Hand-over note: visit to a builder of palletising cells

The customer builds end-of-line cells for food and household goods packers. He wants a collaborative palletizing robot arm, complete with gripper, operator panel and movable stand, to sell inside his own cells. Staff work beside it without a fence, so ISO 10218 and ISO/TS 15066 apply. He expects 1,000 a year. It is an upper-middle product: price matters, but a stopped line costs his clients more.

What it must do:
- Carry 25 kg at the tool flange, gripper included, at 1,889 mm from the shoulder.
- Lift sealed cartons of 385 × 290 × 255 mm and up to 18 kg. They stand tight together, so nothing may reach down beside them. Some infeeds slope by up to 20°.
- Stack from a pallet deck at 150 mm up to 1.8 m, with carton centres up to 1.4 m from the base axis at every layer.
- Swing half a turn in 3 s when nobody is near.
- Neither sag nor drop the carton at an emergency stop.

Where it works:
- The floor may not be drilled, and there is no compressed air.
- Two people roll it from line to line. The complete unit stays under 360 kg.
- Set up, it covers at most 3.3 m × 1.6 m of floor, without the arm's swing.
- The arm is hosed down: IP67. No cables or hoses may run along its outside, and no seam between turning links may take a finger.

What it connects to:
- The customer's control cabinet stands apart. It holds the amplifiers and supplies 200 V for the motors and 24 V for the rest.
- His clients also fit their own tools: flange to ISO 9409-1-50-4-M6, with one four-pole M12 and one three-pole M8 socket beside it.

**Design reasoning**

**Where the shoulder has to be**

The stack sets the layout. A gripper about 96 mm high hangs under the flange, and the flange sits 180 mm below the last bending axis. For a carton top at 1.8 m that axis is at 2,076 mm. For the first layer on a 150 mm pallet it is at 681 mm. I put the shoulder about halfway, at 1,370 mm: a 1,000 mm pedestal and 370 mm of arm base.

With links of 950 and 750 mm, the axis then reaches √(1,700² − 706²) = 1,546 mm out at the top layer. The tool sits 185 mm to the side, which makes 1,557 mm against the 1,400 asked. A 700 mm pedestal would save metal but gives only 1,383 mm at the top layer. Full reach is √((950 + 750 + 180)² + 185²) = 1,889 mm.

A four-axis palletiser is cheaper, but it keeps the tool level and cannot take a carton off a 20° slope. So there are six axes. The upper arm runs 305 mm beside the base axis and the forearm steps back over it. The wrist reaches back toward the upper arm, so the controller must bar a full fold.

**Torque, joint by joint**

The shoulder decides the drives. At full stretch the payload asks 25 × 9.81 × 1.880 = 461 N m. With the links I estimate about 1,075 N m, to be confirmed by weighing. A gas spring would relieve the joint, but it lies outside the links and makes a pinch point.

I choose hollow strain-wave reducers with frameless motors on the same axis, because the wires must pass through every joint. At 65% efficiency:

- J1 and J2, size 50: 10.6 N m × 160 × 0.65 = 1,102 N m, limited by the reducer to 1,090; peak 1,530. Size 40 bears only 580 on average, so it cannot serve the shoulder.
- J3, size 40: 447 N m. The payload asks 25 × 9.81 × 0.930 = 228, and the links beyond roughly 100 more.
- J4, size 32: 156 N m. A plumb load hangs 185 mm aside and asks 45.
- J5 and J6, size 25: 81 N m each. The carton's centre is 403 mm from J5. At 20° that asks 25 × 9.81 × 0.403 × sin 20° = 34 N m. Held level, the full payload would ask 99, so cartons travel near upright.

J1 lifts nothing, but its crossed roller bearing takes the arm's tilting moment, about 1.1 kN m against 2,000 N m rated. Spring-applied brakes hold without power: at J2, 12 × 160 = 1,920 N m.

At 80°/s half a turn takes 2.25 s. That leaves 0.75 s for ramps, or 1.9 rad/s². The payload's inertia is 25 × 1.889² = 89 kg m². Even with three times that for arm and rotors added, J1 needs under 700 N m.

**One cartridge, four sizes**

Each joint is a bench-built cartridge: reducer, motor, brake, two encoder rings, board and torque sensor. It goes into its link motor first, and the next link is bolted over it from inside, so no screw shows at a seam. All six joints sense torque through a steel disc with eight spokes carrying two full bridges; contact detection rests on these. Motor housings are cast iron at J1 and J2, which the shoulder does not lift, and cast aluminium beyond.

At J2 eight M12 screws on an 82 mm circle pass the torque by friction: 8 × 59 kN × 0.15 × 0.041 m = 2,900 N m against 1,530. An 18 mm head over a 13.5 mm hole would press on the aluminium at 530 MPa, so a 4 mm steel clamp ring lies under the heads.

A lip seal on a hardened sleeve closes each joint. The seam itself is 0.6 mm wide.

**Links that can be cast and reached into**

Each link is an elbow in A356, the upper arm a double one, with each outer corner cut off by a plane. That opening lets the sand core out and the screwdriver in, and a moulded PC-ABS cover closes it over a foam gasket. The upper arm's waist is 154 mm across with a 12 mm wall. Even the full shoulder moment gives only 1,075 N m / 176,000 mm³ = 6 MPa there, so stiffness and casting set the wall. Base, turret, elbow and wrist repay a permanent die at 1,000 a year. The upper arm and forearm are long, and I leave them in sand. Seats, bores and cover faces are machined.

**Gripping from above without air**

A clamp would need room beside the carton, so I use vacuum. An electric generator feeds 20 bellows cups of 42 N, 840 N in all against 177 N of carton. A flow valve in each cup shuts if that cup meets a gap. Two aluminium plates form the manifold.

**Standing on an undrilled floor**

With the payload the unit weighs about 332 kg, or 3.3 kN. On feet 195 mm from the centre line it resists 0.64 kN m, and the arm leans with 1.08: it would tip. Ballast would take the mass past the limit. Two bolted outriggers put feet 1,368 mm out. The weakest tipping edge is then the diagonal to a rear foot, 553 mm from the base axis: 1.80 kN m, or 1.7 times the static need.

An outrigger is a 100 × 50 × 5 mm box. Even if the far column feet carried all the rest, its foot would take 1.1 kN, giving 36 MPa at the root of the plain section and more at the screw holes. There two M10 and two M6 screws must pass 1.25 kN m into the joint block, which is still to be calculated. Sawn aluminium profiles make the frame, since a thousand sets justify extrusion dies, and bolted joints avoid welding distortion. The deck is 15 mm steel, which holds the M16 feet in thread. A sheet over the front beams closes them and the deck into a torsion box between column and outriggers.

Four castors rated 120 kg each sit under lugs of the deck, 320 mm from the centre line, and hang 4 mm clear once the feet are down. If the unit leans on two of them with the wheels turned out, each lug takes 1,467 N × 136 mm / 3,375 mm³ = 59 MPa. But that is 150 kg on a castor rated 120, so stronger castors must be chosen.

**Wires**

Power and signals enter at two sockets on the base, beside an earth stud. Three main harnesses run inside, parting at plug pairs in the shoulder and before the wrist. Loose PTFE wires are held on both sides of each joint, so each twists over a free length. At J1 an 11.6 mm bundle has a 38 mm bore. The gripper's 24 V rail is separate and stays live at a stop.

**Building and servicing it**

The pedestal is built first. Then come base, J1 cartridge, turret and so on outward; the J4 screws need a long magnetic driver down the forearm. Harnesses, tool flange and covers follow, the arm is bolted down by four M16 screws, and the axes are mastered. For service a cover comes off and a harness unplugs at its carrier.

**Against the brief**

- 25 kg at 1,889 mm, gripper included: to be tested; on estimated link masses J2 has 1.4% in hand. If they weigh more, the links must be lightened or J2 needs a larger drive. The gripper weighs about 4 kg; 25 kg hung below it would exceed J2's continuous rating.
- 18 kg cartons, gripped only from above: about 22 kg at the flange, but the grip isn't shown yet. The 840 N assume full vacuum, and card leaks; the generator's flow must be matched to the clients' cartons. 20° infeed: met.
- Stack: met, 1,557 mm at the worst layer. Half turn in 3 s: met by calculation, but the flange then passes at 2.6 m/s and nothing yet tells the arm that nobody is near. Safety scanners must slow it when someone approaches, and stand where no stacked pallet hides him; their range follows from the arm's reach, its measured slowing time and a person's walking pace.
- Emergency stop: sag while the brakes close is to be tested; once closed they hold the arm, and the gripper stays powered. The stop circuit now cuts amplifiers and brake supply together, which lets the arm sag; the amplifiers must hold it until the brakes have closed. In a mains failure the vacuum decays and the carton can fall, which I have not covered. A battery in the cabinet must keep the gripper and its control running until the carton is taken off; its size has to be worked out.
- Under 360 kg: met at about 311 kg estimated; a 15% overrun still passes.
- Floor area: met, 2.97 × 1.39 m. No drilling: met at rest. Hard stops are to be tested: J1's peak puts about 270 N on each foot, and the levelling stems take it in bending. J2's brake can pass 1.92 kN m, more than the 1.80 that the stand resists, so a gentler stop, also for a mains failure, must be designed before release.
- Rolling by two people: to be tested. The arm must be folded in close, along the deck, and the outriggers have to be unbolted to pass a door. The wheels can swivel 36 mm inward, so on castors 150 mm from the centre line a push of 293 × 9.81 × 0.114 / 1.37 = 239 N at the arm's shoulder would tip the unit. At 320 mm, and without the outriggers' 12 kg, it takes 299 × 9.81 × 0.284 / 1.37 = 608 N, against some 400 N from two people. That leaves 97 mm for weight off centre. Even if all of the 70 kg or so beyond the shoulder hung at the upper arm, 305 mm aside, it would use 70 × 305 / 299 = 71 mm; weighing must confirm this. The deck is 740 mm wide across its lugs, and 792 mm with the wheels turned out. On one side the root of the upper arm stands out further, 305 + 118 = 423 mm from the centre line. With 396 mm to the wheels on the other side the unit needs 819 mm, so narrower doors are lost.
- Outriggers left off at work: not covered, and the unit would topple. A safety switch at each must block the drives until it is bolted on. It has to sense the tightened screws and not just the beam, and its place and its lead have to be worked out. The model below doesn't have these switches yet, nor the scanners and the battery, and all three hold up its release.
- No compressed air: met. No cables along the arm: met; only the gripper's two short leads show, at the flange. Seams: met, 0.6 mm.
- 200 V and 24 V supply, tool flange and sockets: met, with four M6 on a 50 mm circle, a four-pole M12 and a three-pole M8. Operator panel: met, a bought 12-inch unit with an emergency stop, on its own post.
- IP67, ISO 10218, and contact forces to ISO/TS 15066: to be tested. IP67 means immersion, so hosing needs a water-jet test too. The speed allowed near people has to be calculated first.
- Cost: not costed. Six torque sensors and hollow reducers are where the money goes.
- Few stoppages: not shown. The life of reducers, seals and twisting wires has to be worked out for the clients' cycle.

One more trade-off: the encoders are absolute within one turn, and J3, J4 and J6 travel further. Forced round a whole turn without power, such an axis must be mastered again.

design.py (build123d, millimetres) builds the pieces and their assembly, and ends with product, the parts list, where each made piece names the folder of its shop programs. Its other words: bodies: what moves as one, the first standing still; joins: how the copies of a body hold; joints: a tree, each at 0 in the pose drawn; couples: gears, screws, belts and cables; order: each copy with the way it comes from, and how far; show: about six seconds of the product at work; yearly: how many are made in a year; spec: the ratings, loads, sizes and flows of such a product; drives: what moves each axis; tools: tool points with their payload; harnesses: wires and cables with their ends, holds and runs, cut to length. Part 1 of 4:

FILE: design.py
"""Six-axis collaborative palletizing arm, 25 kg at 1889 mm, on a wheeled pedestal with a vacuum gripper."""

import functools
import math
from bisect import bisect
from collections import defaultdict
from types import SimpleNamespace as Sizes

from build123d import *


# ---------------------------------------------------------------- axes
PEDESTAL_H = 1000
SHOULDER_H = 370
UPPER_ARM_L = 950
FOREARM_L = 750
WRIST_OFFSET = 185
FLANGE_L = 180
ARM_OFFSET = 305  # the upper arm runs this far beside the base axis
POSE = {1: -6, 2: 35, 3: 82, 4: 0, 5: 63, 6: -72}
MID_TRAVEL = {1: 0, 2: 0, 3: 90, 4: 0, 5: 0, 6: -90}
TRAVEL = {1: 180, 2: 180, 3: 270, 4: 190, 5: 180, 6: 225}  # each way; the controller's zones keep the links off the pedestal and each other
SPEED = {1: 80, 2: 80, 3: 120, 4: 180, 5: 180, 6: 180}

# ---------------------------------------------------------------- screws and fits
PITCH = {3: 0.5, 4: 0.7, 5: 0.8, 6: 1, 8: 1.25, 10: 1.5, 12: 1.75, 16: 2, 22: 1}
TAP_DRILL = {3: 2.5, 4: 3.3, 5: 4.2, 6: 5, 8: 6.8, 10: 8.5, 12: 10.2, 16: 14}
CLEAR = {3: 3.4, 4: 4.5, 5: 5.5, 6: 6.6, 8: 9, 10: 11, 12: 13.5, 16: 17.5}
HEAD = {3: 5.5, 4: 7, 5: 8.5, 6: 10, 8: 13, 10: 16, 12: 18, 16: 24}
KEY = {3: 2.5, 4: 3, 5: 4, 6: 5, 8: 6, 10: 8, 12: 10, 16: 14}
SCREW_LENGTHS = (6, 8, 10, 12, 16, 20, 25, 30, 35, 40, 45, 50, 55, 60, 65, 70)
PLAY = 0.04  # comes off a pilot, or off a shaft that is bonded
WIDE_PLAY = 0.1  # comes off a large pilot
RING_PLAY = 0.5  # comes off the step under a moulded ring
TIGHT = 0.01  # goes onto a bearing's journal
GRIP = Sizes(sleeve=0.2, rubber=0.4, seal=0.6)  # interference, on the diameter
LEAD_IN = 0.5
EDGE_BREAK = 0.3  # comes off the cut edges that a hand meets; they are drawn square
PIN_LAND = 0.2  # of a diamond pin's diameter
PIN_BOND = 0.03  # comes off its shank, for the retaining compound
FOAM_T, GASKET_T = 1.5, 1  # a gasket as cut, and as squeezed down to its stops
GASKET_STOP = (4.2, 6)  # bore and outside of the rings on which the base's plates are drawn tight

# ---------------------------------------------------------------- drive cartridges
# A cartridge's z runs toward its output, from the face on which the reducer's flange seats; the harness comes from +x.
BEARING_W, BEARING_LIP, WAVE_SPRING_H = 7, 2, 1
SHIELD_SPIGOT, PILOT_H, AIR_GAP = 4, 2, 0.6
EFFICIENCY = 0.65  # of a reducer with its seals
SHAFT_NOSE, SHAFT_FLAT, SHAFT_COLLAR = 16, 0.8, 2
CODE_RING_H, READ_GAP, SET_SCREW_L, TUBE_FLAT = 5, 1.3, 8, 0.5  # a code ring runs 0.4 over its chip, which is 0.9 high
GUIDE_T, GUIDE_ARM, SLEEVE_T, SCREW_SEAT_H, LEAD_HOLE = 3, 8, 0.5, 1, 14
BOARD_T, BOARD_LIFT, RETAINER_T, GAUGE_T, TERMINAL_T = 1.6, 8, 4, 0.4, 0.8
FLANGE_SCREWS, MOTOR_SCREWS, BRAKE_SCREWS, SPOKES = 12, 4, 3, 8
FLANGE_SCREW_AT, MOTOR_SCREW_AT, POST_AT, MOTOR_SOCKET_AT, BRAKE_SOCKET_AT = 15, 45, 60, 90, 270  # degrees round the axis
EARTH_SCREW_AT, SHAFT_FLAT_AT = 113, 30
PLUGS_AT = {"J1": 98, "J2": 134, "J3": 330, "J4": 34, "J5": 262}  # on a joint board: bus in, bus out, gauges, thermistor, lamp
BUS = ["+24V", "GND", "RS485_A", "RS485_B", "SCREEN"]
GAUGE = ["+3V3", "SG1_P", "GND", "SG1_N", "SCREEN", "SG2_N", "GND", "SG2_P", "+3V3"]  # a short between neighbours drives one bridge out of range
TOOL_RAIL = ["TOOL_24V", "TOOL_0V"]
TOOL_OUT_PINS = ["TOOL_24V", "SUCK", "TOOL_0V", "RELEASE", *TOOL_RAIL, "GRIPPED"]
SEAM_GAP, NOTCH_R = 0.6, 3.5

LARGE = Sizes(name="Large", od=90, bore=46, pcd=80, ring=64, poles=64, read_r=28.75, post=12, tongue=10, tie=40, plug_r=38)
SMALL = Sizes(name="Small", od=68, bore=27, pcd=60, ring=44, poles=32, read_r=18.35, post=8, tongue=6, tie=26, plug_r=27)


def polar(radius, angle):
    return radius * math.cos(math.radians(angle)), radius * math.sin(math.radians(angle))


def cartridge(**given):
    """A cartridge's sizes, with the levels and diameters that follow from them."""
    d = Sizes(**given)
    d.rated = min(round(d.motor_nm * d.ratio * EFFICIENCY), d.average)  # what the motor gives, or what the reducer bears for good
    d.coil_gap = 2 if d.iron else 1
    d.rim_top = d.out_z + d.rim_t
    d.web_face = d.rim_top + d.out_m + 1
    d.hub_top = d.web_face + PILOT_H
    d.web_back = d.hub_top + d.web
    d.spoke_r, d.window = (d.rim_bore + d.hub) / 4, (d.rim_bore - d.hub) / 2 - 1
    d.window_arc = round(360 / SPOKES - math.degrees((d.spoke + d.window) / d.spoke_r))
    d.front = -d.depth
    d.floor = d.front - BEARING_LIP - BEARING_W
    d.stack_top = d.floor - d.coil_gap - d.coil
    d.stack_end = d.stack_top - d.stack
    d.shield_face = d.stack_end - d.coil - d.coil_gap
    d.case_end = d.shield_face - SHIELD_SPIGOT
    d.shield_back = d.shield_face - BEARING_W - WAVE_SPRING_H - BEARING_LIP
    d.brake_back = d.shield_back - d.brake_l
    d.board_z = d.brake_back - BOARD_LIFT
    d.shaft_end = d.board_z + READ_GAP
    d.out_ring_z = d.board_z - BOARD_T - READ_GAP
    d.out_ring_end = d.out_ring_z - CODE_RING_H
    d.guide_z = d.board_z - BOARD_T - d.board.post
    d.retainer_z = d.guide_z - GUIDE_T
    d.tube_end = d.retainer_z + LEAD_IN
    d.stub, d.rotor_bore = d.journal - 1, d.journal + 3
    d.tube_bore, d.shaft_bore, d.ring_seat, d.guide = d.tube - 4, d.tube + 1, d.tube - 1, d.tube - 2
    d.spigot, d.skirt, d.sleeve_h = d.flange - 2 * SLEEVE_T, d.seal - 2, d.seal_w + 1.5
    d.case_pilot, d.play = d.bearing + 1, PLAY if d.body < 150 else WIDE_PLAY
    d.front_pcd, d.rear_pcd = (d.bearing + d.stator_bore) // 2 + 1, (d.stator + d.case) / 2
    d.earth_m, d.earth_spot = min(d.motor_m, 4), polar(d.rear_pcd / 2, EARTH_SCREW_AT)
    d.socket_r = d.case / 2 - d.socket / 2 - 0.2
    d.brake_socket_r = d.brake / 2 + 3.5
    d.dowel_at = 90
    d.link_at = 180 / d.link_n if d.link_n % 4 == 0 else 0
    return d


SIZE_50 = cartridge(
    name="Size 50", ratio=160, average=1090, peak=1530, tilt=2000, board=LARGE, iron=True,
    flange=206, flange_t=26, flange_pcd=190, flange_m=8, flange_pin=6, body=172, depth=44, seal=214, seal_w=7,
    out=162, out_z=32, out_pcd=146, out_m=8, out_n=12,
    rim_bore=130, rim_t=13, spoke=16, hub=102, link_pcd=82, link_m=12, link_n=8, clamp_t=4, dowel=8, web=17, web_hole=60, tube=42,
    case=170, stator=150, stator_bore=116, magnet_bore=98, stack=30, coil=7.5, slots=36, poles=42, motor_m=5, motor_nm=10.6, amps=8, wire="AWG16", socket=12, plug="Mini-Fit 2x2",
    journal=50, bearing=65, bearing_name="6810", brake=120, brake_l=26, brake_pcd=108, brake_m=4, brake_nm=12, brake_amps=0.9,
    grams=Sizes(housing=9050, output=3700, generator=1300, stack=1050, windings=780, rotor=720, brake=1250))
SIZE_40 = cartridge(
    name="Size 40", ratio=160, average=580, peak=840, tilt=850, board=LARGE, iron=False,
    flange=158, flange_t=14, flange_pcd=146, flange_m=6, flange_pin=6, body=133, depth=36, seal=163, seal_w=6,
    out=122, out_z=30, out_pcd=110, out_m=6, out_n=12,
    rim_bore=98, rim_t=11, spoke=11, hub=76, link_pcd=60, link_m=8, link_n=10, clamp_t=2.5, dowel=6, web=14, web_hole=46, tube=32,
    case=132, stator=115, stator_bore=87, magnet_bore=72, stack=25, coil=6.5, slots=24, poles=28, motor_m=4, motor_nm=4.3, amps=5, wire="AWG18", socket=12, plug="Mini-Fit 2x2",
    journal=40, bearing=52, bearing_name="6808", brake=90, brake_l=22, brake_pcd=80, brake_m=4, brake_nm=5, brake_amps=0.6,
    grams=Sizes(housing=4100, output=1900, generator=660, stack=550, windings=370, rotor=370, brake=560))
SIZE_32 = cartridge(
    name="Size 32", ratio=100, average=280, peak=430, tilt=580, board=SMALL, iron=False,
    flange=140, flange_t=11, flange_pcd=127, flange_m=5, flange_pin=4, body=113, depth=30, seal=146, seal_w=5,
    out=104, out_z=24, out_pcd=92, out_m=6, out_n=8,
    rim_bore=80, rim_t=9, spoke=8, hub=58, link_pcd=46, link_m=6, link_n=10, clamp_t=2, dowel=4, web=14, web_hole=35, tube=24,
    case=102, stator=85, stator_bore=63, magnet_bore=51, stack=23, coil=5.5, slots=18, poles=20, motor_m=4, motor_nm=2.4, amps=2.8, wire="AWG18", socket=8, plug="Micro-Fit 2x2",
    journal=30, bearing=42, bearing_name="6806", brake=68, brake_l=19, brake_pcd=60, brake_m=3, brake_nm=2, brake_amps=0.4,
    grams=Sizes(housing=2400, output=1100, generator=350, stack=290, windings=170, rotor=190, brake=270))
SIZE_25 = cartridge(
    name="Size 25", ratio=100, average=140, peak=200, tilt=260, board=SMALL, iron=False,
    flange=100, flange_t=7, flange_pcd=93, flange_m=3, flange_pin=3, body=86, depth=26, seal=104, seal_w=4,
    out=78, out_z=19, out_pcd=69, out_m=4, out_n=8,
    rim_bore=60, rim_t=7, spoke=7, hub=44, link_pcd=35, link_m=5, link_n=8, clamp_t=1.5, dowel=3, web=6, web_hole=26, tube=18,
    case=85, stator=70, stator_bore=51, magnet_bore=40, stack=18, coil=5, slots=18, poles=20, motor_m=3, motor_nm=1.25, amps=1.5, wire="AWG22", socket=8, plug="Micro-Fit 2x2",
    journal=25, bearing=37, bearing_name="6805", brake=68, brake_l=16, brake_pcd=60, brake_m=3, brake_nm=1.2, brake_amps=0.3,
    grams=Sizes(housing=1050, output=500, generator=190, stack=160, windings=110, rotor=110, brake=220))

# Each axis: its cartridge, how far its seat lies from the crossing of the axes (J1: from the base's underside), the level of
# the seam between the two links, the length of the reducer's bore, and the green ring if it has one.
AXES = {
    1: Sizes(drive=SIZE_50, seat=192, seam=-10, land=30, ring=Sizes(z=-62, h=52, bore=224.5, od=(229.5, 233.5))),
    2: Sizes(drive=SIZE_50, seat=175, seam=-10, land=30, ring=None),
    3: Sizes(drive=SIZE_40, seat=157, seam=56, land=24, ring=None),
    4: Sizes(drive=SIZE_32, seat=173, seam=-7, land=20, ring=Sizes(z=-53, h=46, bore=154, od=(162.5, 159))),
    5: Sizes(drive=SIZE_25, seat=101, seam=-6, land=14, ring=None),
    6: Sizes(drive=SIZE_25, seat=110, seam=-6, land=14, ring=Sizes(z=-20, h=25, bore=109.5, od=(116, 113.5))),
}

# ---------------------------------------------------------------- links
# A link is symmetric about x = 0. Its limbs are round: each starts in a ball at (y, z), runs along a heading in that plane,
# and has rows of (distance, radius). "crown" rows square off a limb's outer side to that edge radius.
# "fan" lays the sections: (y, z) of a pivot outside the crotch, the heading from it, and the number of sections up to there.
LINKS = {
    "turret": Sizes(wall=12, blend=30, web_r=160, carried_by=1, houses=2, limbs=[
        Sizes(at=(0, 0), heading=270, rows=[(0, 117), (400, 117)], crown=None),
        Sizes(at=(0, 0), heading=180, rows=[(0, 117), (165, 115), (400, 115)], crown=[(-20, 38), (130, 115)])],
        fan=[(-192, -150, 90, 0), (-150, -148, 75, 12), (-150, -148, 20, 48), (-150, -204, 0, 16)]),
    "upper arm": Sizes(wall=12, blend=30, web_r=132, carried_by=2, houses=3, limbs=[
        Sizes(at=(-ARM_OFFSET, 0), heading=0, rows=[(0, 118), (140, 115), (400, 115)], crown=None),
        Sizes(at=(-ARM_OFFSET, 0), heading=90, rows=[(0, 118), (40, 115), (150, 100), (290, 85), (480, 77), (680, 81), (860, 92), (UPPER_ARM_L, 96)], crown=None),
        Sizes(at=(-ARM_OFFSET, UPPER_ARM_L), heading=0, rows=[(0, 96), (60, 94), (205, 86), (400, 86)], crown=None)],
        fan=[(-150, 165, 270, 0), (-150, 165, 180, 44), (-150, 400, 180, 16), (-86, 800, 180, 26), (-86, 800, 90, 44)]),
    "elbow": Sizes(wall=10, blend=12, web_r=90, carried_by=3, houses=4, limbs=[
        Sizes(at=(0, 0), heading=180, rows=[(0, 85), (100, 86), (400, 86)], crown=None),
        Sizes(at=(0, 0), heading=90, rows=[(0, 85), (120, 81.5), (200, 81), (400, 81)], crown=None)],
        fan=[(-124, 110, 270, 0), (-112, 110, 285, 8), (-112, 110, 350, 40), (-112, 188, 360, 16)]),
    "forearm": Sizes(wall=8, blend=22, web_r=90, carried_by=4, houses=5, limbs=[
        Sizes(at=(0, 0), heading=270, rows=[(0, 73), (30, 72), (120, 64), (220, 60), (380, 66), (584, 79.5), (800, 92)], crown=None),
        Sizes(at=(0, 0), heading=180, rows=[(0, 73), (95, 58), (300, 58)], crown=None)],
        fan=[(-114, -598, 0, 0), (-114, -114, 0, 40), (-114, -114, 90, 40)]),
    "wrist": Sizes(wall=7, blend=22, web_r=67, carried_by=5, houses=6, limbs=[
        Sizes(at=(0, 0), heading=0, rows=[(0, 61), (90, 58), (300, 58)], crown=None),
        Sizes(at=(0, -11), heading=90, rows=[(0, 73), (50, 68), (101, 58), (127, 57.5), (300, 57.5)], crown=None)],
        fan=[(102, 90, 270, 0), (95, 90, 195, 48), (95, 124, 180, 12)]),
}
WEB_SWELL = Sizes(axis=5, h=2, d=68)  # the wrist's web thickens in a cone toward its hub

# A cover is the corner beyond a plane, which faces along "heading" and lies "offset" from the ball's centre.
# Its screws stand at these angles on both sides of its middle line.
COVERS = {
    "Turret": Sizes(link="turret", at=(0, 0), heading=48, offset=12, screws=(14, 55, 120, 166)),
    "Shoulder": Sizes(link="upper arm", at=(-ARM_OFFSET, 0), heading=211, offset=45, screws=(24, 90, 152)),
    "Arm head": Sizes(link="upper arm", at=(-ARM_OFFSET, UPPER_ARM_L), heading=150, offset=13, screws=(30, 95, 155)),
    "Elbow": Sizes(link="elbow", at=(0, 0), heading=318, offset=10, screws=(42, 138)),
    "Forearm": Sizes(link="forearm", at=(0, 0), heading=29, offset=6, screws=(0, 66, 132)),
    "Wrist": Sizes(link="wrist", at=(0, 0), heading=217, offset=17, screws=(38, 122)),
}
COVER_WALL, COVER_M, COVER_SCREW_L, COVER_THREAD, COLLAR_D = 3, 4, 12, 10, 7
COVER_SCREW_INSET, RECESS_D, COVER_BOSS_D, MOULD_DRAFT = 8, 8, 13, 1
RIM_LIP, RIM_T, RIM_BOSS_D, RIM_BOSS_L = 3, 7, 14, 17  # the ledge under a cover
LENS = Sizes(at=(0, 8), length=104, width=22, play=0.1, z=70, h=90)
GATE_NOTCH = Sizes(w=3, depth=0.5)
LAMP = Sizes(inset=6, t=2)  # a strip under the lens
# A plug carrier holds the harness on both sides of a plug pair: in the upper arm's root, and behind the J5 cartridge
CARRIERS = {"Shoulder": Sizes(hole=(25, 52), tongue=22, ties=(76, 256), tray=(44, 66), t=5),
            "Wrist": Sizes(hole=polar(SMALL.pcd / 2, POST_AT), tongue=9, ties=(SMALL.tie, 136), tray=(26, 30), t=RETAINER_T)}
CARRIER_POST = 20  # lifts the shoulder's carrier over the link screws' heads

# ---------------------------------------------------------------- base
BASE = Sizes(foot=290, foot_h=25, flare=[(142, 28), (123, 58), (115, 98)], neck=228, bore=208, bolt_pcd=262, bolt_m=16, bolt_l=50, scallop_r=14.5, dowel=10, washer=(17, 28, 2.5))
BASE_DOWELS = [(side * BASE.bolt_pcd / 2, 0) for side in (-1, 1)]
BOTTOM = Sizes(d=232, t=2, recess=8, pcd=220, m=4, screws=6)
PLATE_THREAD = 10
BOX = Sizes(w=130, h=126, y=155, wall=10, front=14, floor=20, window=(96, 62), z=72, plate=(120, 88), plate_t=3, screws=(108, 76), m=4)
POWER_SOCKET = Sizes(at=(-20, 0), thread=40, pitch=1.5, flange=46, nose=38, out=24, tail=12, pin_pitch=4.5)
SIGNAL_SOCKET = Sizes(at=(28, 10), thread=20, pitch=1.5, flange=26, nose=23, out=20, tail=12, pin_pitch=4)
EARTH_AT = (28, -20)

# ---------------------------------------------------------------- flange unit and gripper
FLANGE = Sizes(od=111, skirt=108, room=86, end=60, pilot=4, pcd=98, m=4, screws=6, sink=3, dowel=4, dowel_at=270, port_z=47.5, port_r=54, port_flat=22)  # levels from the J6 seat
FLANGE_DOWEL = polar(FLANGE.pcd / 2, FLANGE.dowel_at)  # clocks the tool flange
TOOL = Sizes(plate_t=6, pilot=63, recess=31.5, recess_h=6, pcd=50, m=6, dowel=6, thread=8)  # ISO 9409-1-50-4-M6; its holes are blind, for the flange unit is sealed
WIRE_WAYS = Sizes(w=20, depth=5, ends=[(-31, 0), (0, -31)])  # inside the tool flange, over the tool board's plugs
FLANGE_SEAL = Sizes(bore=FLANGE.room, cord=1.5, depth=1.2, width=2)  # an O-ring and its groove
PORT_SEAL = Sizes(bore=16, cord=2, depth=1.5, width=2.6)  # round the generator's vacuum port
TOOL_BOARD = Sizes(od=83, bore=47, start=118, arc=226, pcd=70, screws=(126, 230, 336), lift=3)
PORTS = {  # sockets to IEC 61076-2, A-coded
    "Tool power socket": Sizes(at=30, thread=16, pitch=1.5, hexagon=18, tail=13, nose=12, out=6),
    "Tool signal socket": Sizes(at=90, thread=10, pitch=0.75, hexagon=12, tail=12, nose=8, out=6),
    "Port cap": Sizes(at=150, thread=16, pitch=1.5, hexagon=18, tail=9, nose=17, out=14),
    "Breather": Sizes(at=210, thread=10, pitch=0.75, hexagon=12, tail=9, nose=11, out=13),
}
GROMMET_BORE = 2.8
ADAPTER_H = 20
GENERATOR = Sizes(l=220, w=100, h=42, cap=45, sink=8.5, screws=(84, 84), m=6, port=12, block=(20, 50, 18), block_x=76, socket_y=13, window=(26, 16), window_x=47)
CUP_PLATE = Sizes(l=285, w=170, t=12, lid=4, corner=4, channel=12, channel_h=4, screws=(255, 84), m=4)
CUPS = Sizes(columns=5, rows=4, pitch=(56, 42), d=40, h=18, thread=9.73, thread_pitch=0.907, stem=7.5, bore=3, chamber=7, ball=4)  # G1/8; 49 high when free, drawn sucked flat
CARTON = Sizes(l=385, w=290, h=255, wall=4)

# ---------------------------------------------------------------- pedestal
STAND = Sizes(w=460, d=340, top_t=20, m=12, thread=26)
POST = Sizes(w=70, wall=5, rib=3, boss=24, corner=4, m=8, low_screw=165)
BEAM = Sizes(w=50, h=100, wall=5, corner=2, access=18, groove=(4, 1.5), groove_z=38)
BLOCK = Sizes(l=90, play=2, corner=3, m=10, bolts=26, bolt_l=180, thread=24, draw=(18, 72), draw_thread=17, side_threads=(17, 12), washer=(10.5, 20, 2))  # joins a beam to a post
DECK = Sizes(z=112, t=15, back=650)
FRONT_POST = Sizes(y=-620, h=195, sensor_holes=(150, 172), foot_y=-16, foot_room=45, screws=[(-19, 20), (19, 20)], m=10, thread=18)
OUTRIGGER = Sizes(l=1250, foot=112)  # foot: from the outer end
SIDE_BEAM_SCREWS = (-50, 45, 195)  # from a deck beam's middle, away from the column
DECK_COVER = Sizes(t=3, screws=(-100, -5, 90, 185), end_screws=(-50, 0, 50))  # closes deck and beams to a box, which takes the arm's moment to the outriggers
FOOT_PLATE = Sizes(l=100, t=15, screws=70, m=8)
FOOT = Sizes(d=54, sole=2, m=16, h=139, nut=(24, 14.8), washer=(17, 30, 3))
CASTOR = Sizes(wheel=80, width=30, h=108, trail=36, plate=(100, 85), t=3, race=64, race_h=10, axle=10, screws=(80, 60), m=8, x=320, ys=(-520, 440), lug=90, lug_r=8)  # lug: the deck's width over a castor
RIVET_NUT = Sizes(m=8, d=11, l=15)  # in the profiles' thin walls
BRACKET = Sizes(leg=70, t=7, w=40, hole=24, m=8, brace=4)
PANEL = Sizes(t=3, m=6, sleeve=12, screws=(45, 70))  # screws: from a beam's end
CLINCH = Sizes(d=11, h=4, hole=8.7, shank=0.9)  # in the panels
CONSOLE = Sizes(y=595, top=1208, tilt=45, w=320, h=265, t=48, screws=50, m=6, middle=55, screen=(250, 165), screen_y=30, socket=(18, 8), buttons_y=-95, stem=22, legend=(60, 1), lid_screws=(302, 247))
MOUNT = Sizes(t=6, w=70, foot=35, leaf=150, radius=6, holes=(112, 138), access=34, access_y=58.5)
BUTTONS = {"Start button": -110, "Reset button": -55, "Stop button": 0, "Emergency stop": 110}
BUTTON_SPOTS = [(x, CONSOLE.middle + CONSOLE.buttons_y) for x in BUTTONS.values()]
CLIP = Sizes(cable=7.5, wall=1.5, pad=20, w=10, x=-20, levels=(955, 315))
CLIP_SPOTS = [(CLIP.x, CONSOLE.y - (POST.w + CLIP.cable) / 2 - 2 * CLIP.wall, z) for z in CLIP.levels]
DECK_TOP = DECK.z + DECK.t
POST_X, POST_L = (STAND.w - POST.w) / 2, PEDESTAL_H - STAND.top_t - DECK_TOP
RAIL_L = {"Front": STAND.w - 2 * POST.w, "Side": STAND.d - 2 * POST.w}
SIDE_BEAM_L = -STAND.d / 2 - FRONT_POST.y - POST.w / 2
SIDE_BEAM_Y = -STAND.d / 2 - SIDE_BEAM_L / 2
BEAMS = {"Outrigger": OUTRIGGER.l, "Deck beam": SIDE_BEAM_L, "Cross beam": RAIL_L["Front"]}
BEAMS |= {f"{kind} {level}": length for kind, length in RAIL_L.items() for level in ("rail", "sill")}  # the sills, and the deck beams behind the column
POST_SPOTS = [(i * POST_X, j * (STAND.d - POST.w) / 2) for i in (-1, 1) for j in (-1, 1)]
FRONT_POST_SPOTS = [(i * POST_X, FRONT_POST.y) for i in (-1, 1)]
FRONT_SCREW_SPOTS = [(x + u, y + v) for x, y in FRONT_POST_SPOTS for u, v in FRONT_POST.screws]
FOOT_SPOTS = [(i * POST_X, y) for y in (FRONT_POST.y + FRONT_POST.foot_y, CONSOLE.y) for i in (-1, 1)]
CASTOR_SPOTS = [(i * CASTOR.x, y) for i in (-1, 1) for y in CASTOR.ys]
BEAM_SCREW_SPOTS = [(i * POST_X, j * (SIDE_BEAM_Y - y)) for i in (-1, 1) for j in (-1, 1) for y in SIDE_BEAM_SCREWS]
SILL_SCREW_SPOTS = [(i * (RAIL_L["Front"] / 2 - x), j * (STAND.d - POST.w) / 2) for i in (-1, 1) for j in (-1, 1) for x in BLOCK.draw]
BLOCK_SCREW_SPOTS = [(x, y + j * (POST.w / 2 + v)) for x, y in POST_SPOTS for j in (-1, 1) for v in BLOCK.draw]
BLOCK_SCREW_SPOTS += [(i * (RAIL_L["Front"] / 2 - x), FRONT_POST.y) for i in (-1, 1) for x in BLOCK.draw]
COVER_SCREW_SPOTS = [(i * POST_X, SIDE_BEAM_Y - y) for i in (-1, 1) for y in DECK_COVER.screws]
COVER_SCREW_SPOTS += [(x, y) for x in DECK_COVER.end_screws for y in (FRONT_POST.y, POST_SPOTS[0][1])]
BLOCK_Z = (BEAM.h - BLOCK.play) / 2

# ---------------------------------------------------------------- frames
UP = (Align.CENTER, Align.CENTER, Align.MIN)
DOWN = (Align.CENTER, Align.CENTER, Align.MAX)
FLIP = Rot(180, 0, 0)
CHAIN = ["frame", "turret", "upper arm", "elbow", "forearm", "wrist", "flange"]
FRAMES = {"frame": Pos(0, 0, PEDESTAL_H)}
FRAMES["turret"] = FRAMES["frame"] * Rot(0, 0, POSE[1]) * Pos(0, 0, SHOULDER_H)
FRAMES["upper arm"] = FRAMES["turret"] * Rot(0, POSE[2], 0)
FRAMES["elbow"] = FRAMES["upper arm"] * Pos(0, 0, UPPER_ARM_L) * Rot(0, POSE[3], 0)
FRAMES["forearm"] = FRAMES["elbow"] * Rot(0, 0, POSE[4]) * Pos(0, 0, FOREARM_L)
FRAMES["wrist"] = FRAMES["forearm"] * Rot(0, POSE[5], 0) * Pos(0, -WRIST_OFFSET, 0)
FRAMES["flange"] = FRAMES["wrist"] * Pos(0, 0, AXES[6].seat) * Rot(0, 0, POSE[6])
TOOL_Z = FLANGE_L - AXES[6].seat
TOOL_FRAME = FRAMES["flange"] * Pos(0, 0, TOOL_Z)
BOX_FACE = Plane((0, BOX.y, BOX.z), (-1, 0, 0), (0, 1, 0))

# Each cartridge's seat as (origin, x, z): in the link that houses it, and in the link that it carries.
HOUSED = {
    1: Plane((0, 0, AXES[1].seat), (0, 1, 0), (0, 0, 1)),
    2: Plane((0, -AXES[2].seat, 0), (0, 0, -1), (0, -1, 0)),
    3: Plane((0, -AXES[3].seat, UPPER_ARM_L), (0, 0, -1), (0, 1, 0)),
    4: Plane((0, 0, AXES[4].seat), (0, -1, 0), (0, 0, 1)),
    5: Plane((0, -AXES[5].seat, 0), (0, 0, -1), (0, -1, 0)),
    6: Plane((0, 0, AXES[6].seat), (0, 1, 0), (0, 0, 1)),
}
CARRIED = {
    1: Plane((0, 0, AXES[1].seat - SHOULDER_H), (0, 1, 0), (0, 0, 1)),
    2: Plane((0, -AXES[2].seat, 0), (0, 0, 1), (0, -1, 0)),
    3: Plane((0, -AXES[3].seat, 0), (0, 0, -1), (0, 1, 0)),
    4: Plane((0, 0, AXES[4].seat - FOREARM_L), (0, 1, 0), (0, 0, 1)),
    5: Plane((0, WRIST_OFFSET - AXES[5].seat, 0), (0, 0, -1), (0, -1, 0)),
    6: Plane.XY,
}


# ---------------------------------------------------------------- sketches and holes
def circle_spots(pcd, count, start=0):
    return [polar(pcd / 2, start + k * 360 / count) for k in range(count)]


def grid_spots(across, along):
    return [(i * across / 2, j * along / 2) for i in (-1, 1) for j in (-1, 1)]


def screw_length(grip, engaged):
    return next(length for length in SCREW_LENGTHS if length >= grip + engaged)


def broken(corners):
    """The (radius, z) outline of corners given as (diameter, z); a third number chamfers that corner."""
    points, outline = [Vector(c[0] / 2, c[1]) for c in corners], []
    for k, (corner, point) in enumerate(zip(corners, points)):
        neighbours = points[k - 1], points[(k + 1) % len(points)]
        outline += [point + (n - point).normalized() * corner[2] for n in neighbours] if len(corner) > 2 else [point]
    return [(p.X, p.Y) for p in outline]


def half_section(corners):
    with BuildSketch(Plane.XZ) as half:
        Polygon(*broken(corners), align=None)
    return half.sketch


def ring_section(bore, od, z0, z1, *edge):
    return half_section([(bore, z0, *edge), (od, z0, *edge), (od, z1, *edge), (bore, z1, *edge)])


def drilled_depth(m, thread):
    return thread + math.ceil(2.5 * PITCH[m])


@functools.cache
def tapped_hole(m, thread):
    """A blind thread from z = 0 down, with the drilled hole under it."""
    with BuildPart() as hole:
        Cylinder(m / 2, thread, align=DOWN)
        Cylinder(TAP_DRILL[m] / 2, drilled_depth(m, thread), align=DOWN)
    return hole.part


def dowel_depth(diameter):
    """A clocking dowel is pressed to the floor of a hole so deep, and stands its own diameter proud."""
    return diameter + 4


def flange_screw_length(d):
    return screw_length(d.flange_t, 1.6 * d.flange_m)


def flange_thread(d):
    return math.ceil(flange_screw_length(d) - d.flange_t + 2 * PITCH[d.flange_m])


# ---------------------------------------------------------------- the links' skins
def radius_at(rows, s):
    """The radius at s, on a smooth curve through the rows that never overshoots them."""
    if s <= rows[0][0] or s >= rows[-1][0]:
        return rows[0 if s <= rows[0][0] else -1][1]
    k = bisect([row[0] for row in rows], s) - 1
    rates = [0, *((b[1] - a[1]) / (b[0] - a[0]) for a, b in zip(rows, rows[1:])), 0]
    p, q = (2 * u * v / (u + v) if u * v > 0 else 0 for u, v in (rates[k:k + 2], rates[k + 1:k + 3]))
    (s0, a), (s1, b) = rows[k:k + 2]
    h, t = s1 - s0, (s - s0) / (s1 - s0)
    return (1 + 2 * t) * (1 - t) ** 2 * a + t * (1 - t) ** 2 * h * p + t * t * (3 - 2 * t) * b + t * t * (t - 1) * h * q


def off_limb(limb, x, y, z):
    """How far a point lies outside one limb, and the way out."""
    dy, dz = polar(1, limb.heading)
    y, z = y - limb.at[0], z - limb.at[1]
    s, side = y * dy + z * dz, z * dy - y * dz
    radius, past = radius_at(limb.rows, s), min(s, 0) + max(s - limb.rows[-1][0], 0)
    flat = max(radius - radius_at(limb.crown, s), 0) if limb.crown and side < 0 else 0
    plan = math.hypot(x, past) or 1e-9
    a, b = max(plan - flat, 1e-9), math.copysign(max(abs(side) - flat, 0), side)
    far = math.hypot(a, b)
    a, b = a / far / plan, b / far
    return far + flat - radius, (a * x, a * past * dy - b * dz, a * past * dz + b * dy)


def off_skin(link, point):
    """How far a point lies outside a link: its limbs, blended where they meet at an angle."""
    if link == "turret":  # its cover's flat cheeks lean in by the mould's draft
        (x, y, z), (dy, dz) = point, polar(1, COVERS["Turret"].heading)
        rise = max(y * dy + z * dz - COVERS["Turret"].offset + 5, 0)
        point = x * (1 + rise * math.tan(math.radians(1.2 * MOULD_DRAFT)) / LINKS[link].limbs[0].rows[0][1]), y, z
    (near, n1), (far, n2) = sorted(off_limb(limb, *point) for limb in LINKS[link].limbs)[:2]
    blend = LINKS[link].blend * (1 - sum(a * b for a, b in zip(n1, n2))) + 1e-6
    return near - max(blend - far + near, 0) ** 2 / (4 * blend)


def under_skin(link, depth, point, way):
    """From a point inside a link, along a way, to that depth under its skin."""
    for _ in range(80):
        left = -depth - off_skin(link, point)
        point = tuple(p + left * w for p, w in zip(point, way))
        if abs(left) < 1e-3:
            break
    return point


@functools.cache
def skin(link, depth=0):
    """A link's smooth body, lofted through sections that fan round its crotch; with a depth, the room inside a wall so thick."""
    fan = LINKS[link].fan
    cuts = [fan[0][:3]] + [[u + (v - u) * k / b[3] for u, v in zip(a[:3], b)] for a, b in zip(fan, fan[1:]) for k in range(1, b[3] + 1)]
    for _ in range(12):
        cuts = [cuts[0], *([(u + 2 * v + w) / 4 for u, v, w in zip(*three)] for three in zip(cuts, cuts[1:], cuts[2:])), cuts[-1]]
    sections = []
    for y, z, heading in cuts:
        dy, dz = polar(1, heading)
        inside = next(p for t in range(0, 400, 10) if off_skin(link, p := (0, y + t * dy, z + t * dz)) < -25)
        middle = [(a + b) / 2 for a, b in zip(*(under_skin(link, depth, inside, (0, k * dy, k * dz)) for k in (1, -1)))]
        half = [under_skin(link, depth, middle, (sin, -cos * dy, -cos * dz)) for cos, sin in (polar(1, t) for t in range(0, 181, 4))]
        sections.append(half + [(-p[0], p[1], p[2]) for p in half[-2::-1]])
    side = Face.make_surface_from_array_of_points(sections, tol=0.15, min_deg=3)
    ends = [Face(Wire([edge])) for edge in side.edges() if (edge @ 0 - edge @ 1).length < 1e-3]
    return Solid(Shell([side, *ends]))


def cover_plane(name):
    """The face of the casting on which a cover's gasket lies."""
    cover = COVERS[name]
    out = Vector(0, *polar(1, cover.heading))
    return Plane(Vector(0, *cover.at) + out * cover.offset, (1, 0, 0), out)


def on_cover(name, angle, depth, height=0):
    """The (x, y) on a cover's plane, at an angle from its middle line, that lies so deep under the skin."""
    plane, (y, x) = cover_plane(name), polar(1, angle)
    point = under_skin(COVERS[name].link, depth, tuple(plane.origin + plane.z_dir * height), tuple(plane.x_dir * x + plane.y_dir * y))
    return tuple(plane.to_local_coords(Vector(point)))[:2]


def cover_screws(name):
    angles = sorted({side * angle for angle in COVERS[name].screws for side in (1, -1)})
    return [tuple(round(2 * v) / 2 for v in on_cover(name, angle, COVER_SCREW_INSET, GASKET_T + COVER_WALL)) for angle in angles]


def cover_outline(name, depth):
    with BuildSketch() as outline:
        with BuildLine():
            Spline(*(on_cover(name, angle, depth) for angle in range(180, 540, 6)), periodic=True)
        make_face()
    return outline.sketch


def rim_width(name):
    return LINKS[COVERS[name].link].wall + RIM_LIP


def covers_of(link):
    return [name for name, cover in COVERS.items() if cover.link == link]


# ---------------------------------------------------------------- cast links
def housing_cut(k):
    """What is machined from the end of the link that houses cartridge k: seat, bore, the seal's or its sleeve's seat, ring step, threads and dowel hole"""
    a, d = AXES[k], AXES[k].drive
    wide, far = d.flange + 50, max(a.seam, 0) + 40
    corners = [(0, -a.land - 2), (d.body, -a.land - 2), (d.body, 0, LEAD_IN)]
    if a.seam > 0:
        shoulder = a.seam - 1 - d.seal_w
        corners += [(d.skirt, 0), (d.skirt, shoulder), (d.seal, shoulder), (d.seal, a.seam, LEAD_IN), (wide, a.seam)]
    else:
        step = [(a.ring.bore - RING_PLAY, a.seam), (a.ring.bore - RING_PLAY, a.ring.z), (wide, a.ring.z)] if a.ring else [(wide, a.seam)]
        corners += [(d.spigot, 0, LEAD_IN), (d.spigot, a.seam), *step]
    with BuildPart() as cut:
        revolve(half_section([*corners, (wide, far), (0, far)]), Axis.Z)
        with Locations(*circle_spots(d.flange_pcd, FLANGE_SCREWS, FLANGE_SCREW_AT)):
            add(tapped_hole(d.flange_m, flange_thread(d)))
        with Locations((d.flange_pcd / 2, 0)):
            Cylinder(d.flange_pin / 2, dowel_depth(d.flange_pin), align=DOWN)
    return cut.part


def web_threads(k):
    """M3 threads through a web, for the plug carrier in the upper arm and for the tool board."""
    if k == 2:
        return carrier_holes(CARRIERS["Shoulder"])
    return [polar(TOOL_BOARD.pcd / 2, angle) for angle in TOOL_BOARD.screws] if k == 6 else []


def lead_spot(d):
    """Where the gauges' cable passes the web with its plug on, beside the clamp ring."""
    return (d.hub + LEAD_HOLE) / 2 + 1.5, 0


def web_swell(k):
    return WEB_SWELL.h if k == WEB_SWELL.axis else 0


def screw_seat(k):
    """The level of the machined face under clamp ring k; on a cored web it is a boss, back-faced through the cable hole."""
    return AXES[k].drive.web_back + web_swell(k) + SCREW_SEAT_H * (CHAIN[k] in LINKS)


def skirt_corners(k):
    """The bore of a skirt, from its mouth to the web; the seal is pressed in to the shoulder."""
    a, d = AXES[k], AXES[k].drive
    shoulder = a.seam + 1 + d.seal_w
    return [(d.seal, a.seam + SEAM_GAP, LEAD_IN), (d.seal, shoulder), (d.skirt, shoulder), (d.skirt, d.web_face)]


def web_holes(k):
    """(diameter, spots) through the web that bolts to sensor k: screws, dowel, the gauges' lead, threads."""
    d = AXES[k].drive
    holes = [(CLEAR[d.link_m], circle_spots(d.link_pcd, d.link_n, d.link_at)), (d.dowel, [polar(d.link_pcd / 2, d.dowel_at)]), (LEAD_HOLE, [lead_spot(d)])]
    return holes + ([(3, web_threads(k))] if web_threads(k) else [])


def carried_cut(k):
    """What is machined from the end of the link that cartridge k carries: skirt, web, pilot and holes"""
    a, d = AXES[k], AXES[k].drive
    wide, seam, through = d.flange + 50, a.seam + SEAM_GAP, d.web_back + web_swell(k) + 2
    mouth = [(d.spigot, seam), (d.spigot, d.web_face, LEAD_IN)] if a.seam > 0 else skirt_corners(k)
    pilot = [(d.hub, d.web_face, LEAD_IN), (d.hub, d.hub_top), (d.web_hole, d.hub_top), (d.web_hole, through), (0, through)]
    with BuildPart() as cut:
        revolve(half_section([(0, seam - 50), (wide, seam - 50), (wide, seam), *mouth, *pilot]), Axis.Z)
        with BuildSketch(Plane.XY.offset(d.web_face)):
            for diameter, spots in web_holes(k):
                with Locations(*spots):
                    Circle(diameter / 2)
        extrude(amount=through - d.web_face)
    return cut.part


def link_room(link, past=2, stock=0):
    """The cored hollow of a link, which runs so far past its covers' faces and leaves so much stock on the screw seat"""
    sizes = LINKS[link]
    housed, carrier, swell = AXES[sizes.houses], AXES[sizes.carried_by].drive, web_swell(sizes.carried_by)
    solid_to = housed.ring.z - sizes.wall if housed.ring else -housed.land
    with BuildPart() as room:
        add(skin(link, sizes.wall))
        with Locations(CARRIED[sizes.carried_by].offset(carrier.web_back)):  # web and skirt
            Cylinder(sizes.web_r, 120, align=DOWN, mode=Mode.SUBTRACT)
            Cylinder(carrier.hub / 2, swell + SCREW_SEAT_H + stock, align=UP, mode=Mode.SUBTRACT)
            if swell:
                Cone(WEB_SWELL.d / 2, carrier.hub / 2, swell, align=UP, mode=Mode.SUBTRACT)
        with Locations(HOUSED[sizes.houses].offset(solid_to)):  # the ring in which the reducer seats
            Cylinder(housed.drive.flange / 2 + 24, 120, align=UP, mode=Mode.SUBTRACT)
        if housed.ring:  # the wall steps in under the green ring
            with Locations(HOUSED[sizes.houses].offset(-housed.land)):
                Cylinder(housed.ring.bore / 2 - sizes.wall, -housed.land - solid_to + 1, align=DOWN)
        for name in covers_of(link):
            plane = cover_plane(name)
            with Locations(plane.offset(-RIM_T)):
                Box(500, 500, 200, align=UP, mode=Mode.SUBTRACT)
            extrude(plane.offset(-RIM_T - 1) * cover_outline(name, rim_width(name)), amount=RIM_T + 1 + past, dir=plane.z_dir)
            with BuildSketch(plane.offset(-RIM_BOSS_L)):
                with Locations(*cover_screws(name)):
                    Circle(RIM_BOSS_D / 2)
            extrude(amount=RIM_BOSS_L + past + 1, mode=Mode.SUBTRACT)
    return room.part


def make_link(link):
    sizes = LINKS[link]
    with BuildPart() as casting:
        add(skin(link))
        with Locations(*map(cover_plane, covers_of(link))):
            Box(500, 500, 200, align=UP, mode=Mode.SUBTRACT)
        add(link_room(link), mode=Mode.SUBTRACT)
        add(CARRIED[sizes.carried_by] * carried_cut(sizes.carried_by), mode=Mode.SUBTRACT)
        add(HOUSED[sizes.houses] * housing_cut(sizes.houses), mode=Mode.SUBTRACT)
        for name in covers_of(link):
            with Locations(cover_plane(name)):
                with Locations(*cover_screws(name)):
                    add(tapped_hole(COVER_M, COVER_THREAD), mode=Mode.SUBTRACT)
    return casting.part


def base_body(stock=0):
    """The base's outside: foot, flare and neck, four scallops for its bolts, and the connector box."""
    neck_z, top = AXES[1].seat + AXES[1].ring.z, AXES[1].seat + stock
    corner = polar(BASE.bolt_pcd / 2, 45)[0] - BASE.scallop_r
    with BuildPart() as body:
        with BuildSketch(Plane.XZ):
            with BuildLine():
                Polyline(BASE.flare[0], (BASE.foot / 2 - 1, BASE.foot_h + 1), (BASE.foot / 2, -stock), (0, -stock), (0, top),
                         (BASE.neck / 2 - 1, top), (BASE.neck / 2, neck_z), BASE.flare[-1])
                ThreePointArc(*BASE.flare)
            make_face()
        revolve(axis=Axis.Z)
        with BuildSketch(Plane.XY.offset(BASE.foot_h)):
            with PolarLocations(0, 4):
                with Locations((corner + 45, corner + 45)):
                    RectangleRounded(90, 90, BASE.scallop_r)
        extrude(amount=BASE.flare[-1][1] - BASE.foot_h, taper=-1.5, mode=Mode.SUBTRACT)
        with BuildSketch(Plane.XY.offset(-stock)):
            with Locations((0, BOX.y - 36)):
                RectangleRounded(BOX.w + 8, 80, 7)
        with BuildSketch(Plane.XY.offset(BOX.h)):
            with Locations((0, BOX.y - 38)):
                RectangleRounded(BOX.w, 80, 7)
        loft()
    return body.part


def base_room():
    """The base's cored hollow"""
    under_seat = AXES[1].seat - AXES[1].land
    with BuildPart() as room:
        revolve(half_section([(0, -10), (BASE.bore, -10), (BASE.bore, under_seat, 8), (0, under_seat)]), Axis.Z)
        with BuildSketch(BOX_FACE.offset(-BOX.front)):
            with Locations((0, BOX.h - BOX.z - BOX.wall)):
                RectangleRounded(BOX.w - 2 * BOX.wall, BOX.h - BOX.wall - BOX.floor, 8, align=(Align.CENTER, Align.MAX))
        extrude(amount=-66)
        fillet(room.faces().sort_by(Axis.Y)[-1].edges(), 4)
    return room.part


def make_base():
    with BuildPart() as base:
        add(base_body())
        add(base_room(), mode=Mode.SUBTRACT)
        split(bisect_by=BOX_FACE, keep=Keep.BOTTOM)
        with BuildSketch(BOX_FACE):
            RectangleRounded(*BOX.window, 8)
        extrude(amount=-BOX.front, mode=Mode.SUBTRACT)
        add(HOUSED[1] * housing_cut(1), mode=Mode.SUBTRACT)
        Cylinder(BOTTOM.d / 2 + 0.5, BOTTOM.recess, align=UP, mode=Mode.SUBTRACT)
        with Locations(*circle_spots(BASE.bolt_pcd, 4, 45)):
            Cylinder(CLEAR[BASE.bolt_m] / 2, BASE.foot_h, align=UP, mode=Mode.SUBTRACT)
        with Locations(*BASE_DOWELS):
            Cylinder(BASE.dowel / 2, BASE.dowel + 2, align=UP, mode=Mode.SUBTRACT)
        with Locations(Pos(0, 0, BOTTOM.recess) * FLIP):
            with Locations(*circle_spots(BOTTOM.pcd, BOTTOM.screws)):
                add(tapped_hole(BOTTOM.m, PLATE_THREAD), mode=Mode.SUBTRACT)
        with Locations(BOX_FACE):
            with Locations(*grid_spots(*BOX.screws)):
                add(tapped_hole(BOX.m, PLATE_THREAD), mode=Mode.SUBTRACT)
    return base.part


def make_bottom_plate():
    with BuildPart() as plate:
        Cylinder(BOTTOM.d / 2, BOTTOM.t, align=UP)
        with PolarLocations(BOTTOM.pcd / 2, BOTTOM.screws):
            Hole(CLEAR[BOTTOM.m] / 2)
    return plate.part


def make_connector_plate():
    with BuildPart() as plate:
        with BuildSketch():
            RectangleRounded(*BOX.plate, 6)
        extrude(amount=BOX.plate_t)
        with Locations(*grid_spots(*BOX.screws), EARTH_AT):
            Hole(CLEAR[BOX.m] / 2)
        for socket in (POWER_SOCKET, SIGNAL_SOCKET):
            with Locations(socket.at):
                Hole(socket.thread / 2 + 0.25)
    return plate.part


def make_connector_gasket():
    with BuildPart() as gasket:
        with BuildSketch():
            RectangleRounded(*BOX.plate, 6)
            RectangleRounded(*BOX.window, 8, mode=Mode.SUBTRACT)
        extrude(amount=FOAM_T)
        with Locations(*grid_spots(*BOX.screws)):
            Hole(GASKET_STOP[1] / 2)
    return gasket.part


def make_bottom_gasket():
    with BuildPart() as gasket:
        with BuildSketch():
            Circle(BOTTOM.d / 2)
            Circle(BASE.bore / 2, mode=Mode.SUBTRACT)
        extrude(amount=FOAM_T)
        with PolarLocations(BOTTOM.pcd / 2, BOTTOM.screws):
            Hole(GASKET_STOP[1] / 2)
    return gasket.part


# ---------------------------------------------------------------- covers, gaskets, rings, lens
def cover_dome(name, depth, start=0):
    """The skin at that depth, above a cover's rim, which lies on z = 0."""
    with BuildPart() as dome:
        with Locations((0, 0, start)):
            Box(500, 500, 200, align=UP)
        add(cover_plane(name).offset(GASKET_T).location.inverse() * skin(COVERS[name].link, depth), mode=Mode.INTERSECT)
    return dome.part


def drafted_pin(diameter, z):
    with BuildPart() as pin:
        with Locations((0, 0, z)):
            Cone(diameter / 2, diameter / 2 + 150 * math.tan(math.radians(MOULD_DRAFT)), 150, align=UP)
    return pin.part


def lens_window(play=0):
    """The status light's slot, which narrows inward so that the lens wedges in it."""
    with BuildPart() as window:
        with BuildSketch(Plane.XY.offset(LENS.z)):
            with Locations(LENS.at):
                SlotOverall(LENS.length - 2 * play, LENS.width - 2 * play, rotation=90)
        extrude(amount=LENS.h, taper=-MOULD_DRAFT)
    return window.part


def gate_notch():
    """Room for the vestige of the lens's gate in one long edge of the slot; the adhesive fills it"""
    lean = LENS.h * math.tan(math.radians(MOULD_DRAFT))
    with BuildPart() as notch:
        for z, out in ((LENS.z, 0), (LENS.z + LENS.h, lean)):
            with BuildSketch(Plane.XY.offset(z)):
                with Locations((LENS.at[0] + LENS.width / 2 + out, LENS.at[1])):
                    Rectangle(2 * GATE_NOTCH.depth, GATE_NOTCH.w + 2 * out)
        loft()
    return notch.part


def cover_outside(name):
    with BuildPart() as outside:
        add(cover_dome(name, 0))
        with Locations(*cover_screws(name)):
            add(drafted_pin(RECESS_D, COVER_WALL), mode=Mode.SUBTRACT)
        if name == "Turret":
            add(lens_window(), mode=Mode.SUBTRACT)
            add(gate_notch(), mode=Mode.SUBTRACT)
    return outside.part


def cover_inside(name):
    with BuildPart() as inside:
        add(cover_dome(name, COVER_WALL, -1))
        with Locations(*cover_screws(name)):
            add(drafted_pin(COVER_BOSS_D, -2), mode=Mode.SUBTRACT)
    return inside.part


def cover_collar():
    """Reaches through the gasket to the casting, so that the screw clamps solid and the gasket's squeeze is set"""
    with BuildPart() as collar:
        revolve(half_section([(CLEAR[COVER_M], 0), (COLLAR_D, 0), (COLLAR_D - 0.1, -GASKET_T), (CLEAR[COVER_M] + 0.1, -GASKET_T)]), Axis.Z)
    return collar.part


def make_cover(name):
    with BuildPart() as cover:
        add(cover_outside(name))
        add(cover_inside(name), mode=Mode.SUBTRACT)
        with Locations(*cover_screws(name)):
            Cylinder(CLEAR[COVER_M] / 2, COVER_WALL, align=UP, mode=Mode.SUBTRACT)
            add(cover_collar())
    return cover.part


def make_gasket(name):
    """Drawn as cut: it stands into the cover by the third that it is squeezed."""
    with BuildPart() as gasket:
        with BuildSketch():
            add(cover_outline(name, 0.5))
            add(cover_outline(name, rim_width(name) - 0.5), mode=Mode.SUBTRACT)
            with Locations(*cover_screws(name)):
                Circle(RIM_BOSS_D / 2)
                Circle(COLLAR_D / 2 + 0.25, mode=Mode.SUBTRACT)
        extrude(amount=FOAM_T, dir=(0, 0, 1))
    return gasket.part


def make_status_lens():
    with BuildPart() as lens:
        add(lens_window(LENS.play))
        add(cover_dome("Turret", 0), mode=Mode.INTERSECT)
        add(cover_dome("Turret", COVER_WALL), mode=Mode.SUBTRACT)
    return lens.part


def make_status_lamp():
    with BuildPart() as strip:
        add(lens_window(LAMP.inset))
        add(cover_dome("Turret", COVER_WALL), mode=Mode.INTERSECT)
        add(cover_dome("Turret", COVER_WALL + LAMP.t), mode=Mode.SUBTRACT)
    return strip.part


def green_ring_corners(k):
    """Its bore has draft toward its wide end."""
    ring = AXES[k].ring
    bores = sorted((ring.bore, ring.bore + round(ring.h * 0.02, 1)), reverse=ring.od[0] > ring.od[1])
    return [(bores[0], 0), (ring.od[0], 0), (ring.od[1], ring.h), (bores[1], ring.h)]


def make_green_ring(k):
    with BuildPart() as ring:
        revolve(half_section(green_ring_corners(k)), Axis.Z)
    return ring.part

# ---------------------------------------------------------------- made pieces of a cartridge
def motor_housing_corners(d):
    lip, pilot, room = d.bearing - 3, d.case_pilot - PLAY, d.stator - 6 + 2 * d.coil_gap
    return [(lip, d.front + PILOT_H), (pilot, d.front + PILOT_H, LEAD_IN), (pilot, d.front), (d.case, d.front, LEAD_IN), (d.case, d.case_end, LEAD_IN),
            (d.stator + d.play, d.case_end, LEAD_IN), (d.stator + d.play, d.stack_top), (room, d.stack_top), (room, d.floor),
            (d.bearing, d.floor, 0.3), (d.bearing, d.floor + BEARING_W), (lip, d.floor + BEARING_W)]


def socket_notch(d):
    """The gap in housing and end shield through which the stator's socket stands."""
    with BuildSketch(Plane.XY.offset(d.stack_end - 1)) as notch:
        with Locations(polar(d.socket_r - d.socket / 2 - 1.5 + 15, MOTOR_SOCKET_AT)):
            RectangleRounded(d.socket + 4, 30, NOTCH_R)
    return notch.sketch


def shield_screw_length(d):
    return screw_length(d.case_end - d.shield_back, 1.5 * d.motor_m)


def shield_thread(d):
    return shield_screw_length(d) - (d.case_end - d.shield_back) + 2


def make_motor_housing(d):
    with BuildPart() as housing:
        revolve(half_section(motor_housing_corners(d)), Axis.Z)
        extrude(socket_notch(d), amount=-30, mode=Mode.SUBTRACT)
        with Locations(Pos(0, 0, d.floor) * FLIP):
            with PolarLocations(d.front_pcd / 2, MOTOR_SCREWS, MOTOR_SCREW_AT):
                Hole(CLEAR[d.motor_m] / 2, d.front - d.floor)
        with Locations(Pos(0, 0, d.case_end) * FLIP):
            with PolarLocations(d.rear_pcd / 2, MOTOR_SCREWS, MOTOR_SCREW_AT):
                add(tapped_hole(d.motor_m, shield_thread(d)), mode=Mode.SUBTRACT)
    return housing.part


def end_shield_corners(d):
    lip, seat, spigot = d.bearing - 4, d.shield_back + BEARING_LIP, d.stator + d.play - WIDE_PLAY
    return [(d.bearing, d.shield_face, 0.3), (spigot, d.shield_face, LEAD_IN), (spigot, d.case_end), (d.case, d.case_end, LEAD_IN),
            (d.case, d.shield_back, LEAD_IN), (lip, d.shield_back), (lip, seat), (d.bearing, seat)]


def make_end_shield(d):
    with BuildPart() as shield:
        revolve(half_section(end_shield_corners(d)), Axis.Z)
        extrude(socket_notch(d), amount=-30, mode=Mode.SUBTRACT)
        with Locations((0, 0, d.shield_face)):
            with PolarLocations(d.rear_pcd / 2, MOTOR_SCREWS, MOTOR_SCREW_AT):
                Hole(CLEAR[d.motor_m] / 2)
            with PolarLocations(d.brake_pcd / 2, BRAKE_SCREWS):
                Hole(d.brake_m / 2)
            with Locations(d.earth_spot):
                Hole(d.earth_m / 2)
    return shield.part


def rotor_shaft_corners(d):
    nose, stub, journal, seat = d.front + SHAFT_NOSE, d.stub - PLAY, d.journal + TIGHT, d.rotor_bore - PLAY
    collar, fore, aft = d.stack_top + 1, d.floor + BEARING_W + 1, d.shield_face - BEARING_W - 1
    return [(d.shaft_bore, nose), (stub, nose, LEAD_IN), (stub, fore + 1), (journal, fore), (journal, d.floor), (seat, d.floor), (seat, collar + SHAFT_COLLAR),
            (d.rotor_bore + 4, collar + SHAFT_COLLAR), (d.rotor_bore + 4, collar), (seat, collar), (seat, d.shield_face, 0.3), (journal, d.shield_face),
            (journal, aft), (stub, aft - 1), (stub, d.shaft_end, 0.3), (d.shaft_bore, d.shaft_end, 0.3)]


def shaft_flats(d):
    """From and to along the shaft: the flat that drives the wave generator, and the one for brake disc and code ring."""
    return [(d.front + 2, d.front + SHAFT_NOSE), (d.shaft_end, d.shield_back)]


def make_rotor_shaft(d):
    with BuildPart() as shaft:
        revolve(half_section(rotor_shaft_corners(d)), Axis.Z)
        for z0, z1 in shaft_flats(d):
            with Locations((d.stub / 2 - SHAFT_FLAT + 5, 0, z0)):
                Box(10, d.stub, z1 - z0, align=UP, mode=Mode.SUBTRACT)
    return shaft.part


def rotor_hub_corners(d):
    seat, z0, z1 = d.magnet_bore - PLAY, d.stack_end, d.stack_top + 1
    return [(d.rotor_bore, z1, 0.3), (d.magnet_bore + 4, z1, 0.3), (d.magnet_bore + 4, d.stack_top), (seat, d.stack_top), (seat, z0, LEAD_IN), (d.rotor_bore, z0, LEAD_IN)]


def make_rotor_hub(d):
    """Carries the motor's magnet ring against its shoulder."""
    with BuildPart() as hub:
        revolve(half_section(rotor_hub_corners(d)), Axis.Z)
    return hub.part


def torque_sensor_corners(d):
    relief, collar, hub = d.out_z + PILOT_H, d.hub_top - 2, d.hub - (WIDE_PLAY if d.hub > 70 else PLAY)
    return [(d.tube + 3, d.hub_top), (hub, d.hub_top, LEAD_IN), (hub, d.rim_top), (d.out, d.rim_top, LEAD_IN), (d.out, d.out_z, LEAD_IN),
            (d.rim_bore, d.out_z, 0.3), (d.rim_bore, relief), (d.tube, relief), (d.tube, collar, 0.3), (d.tube + 3, collar)]
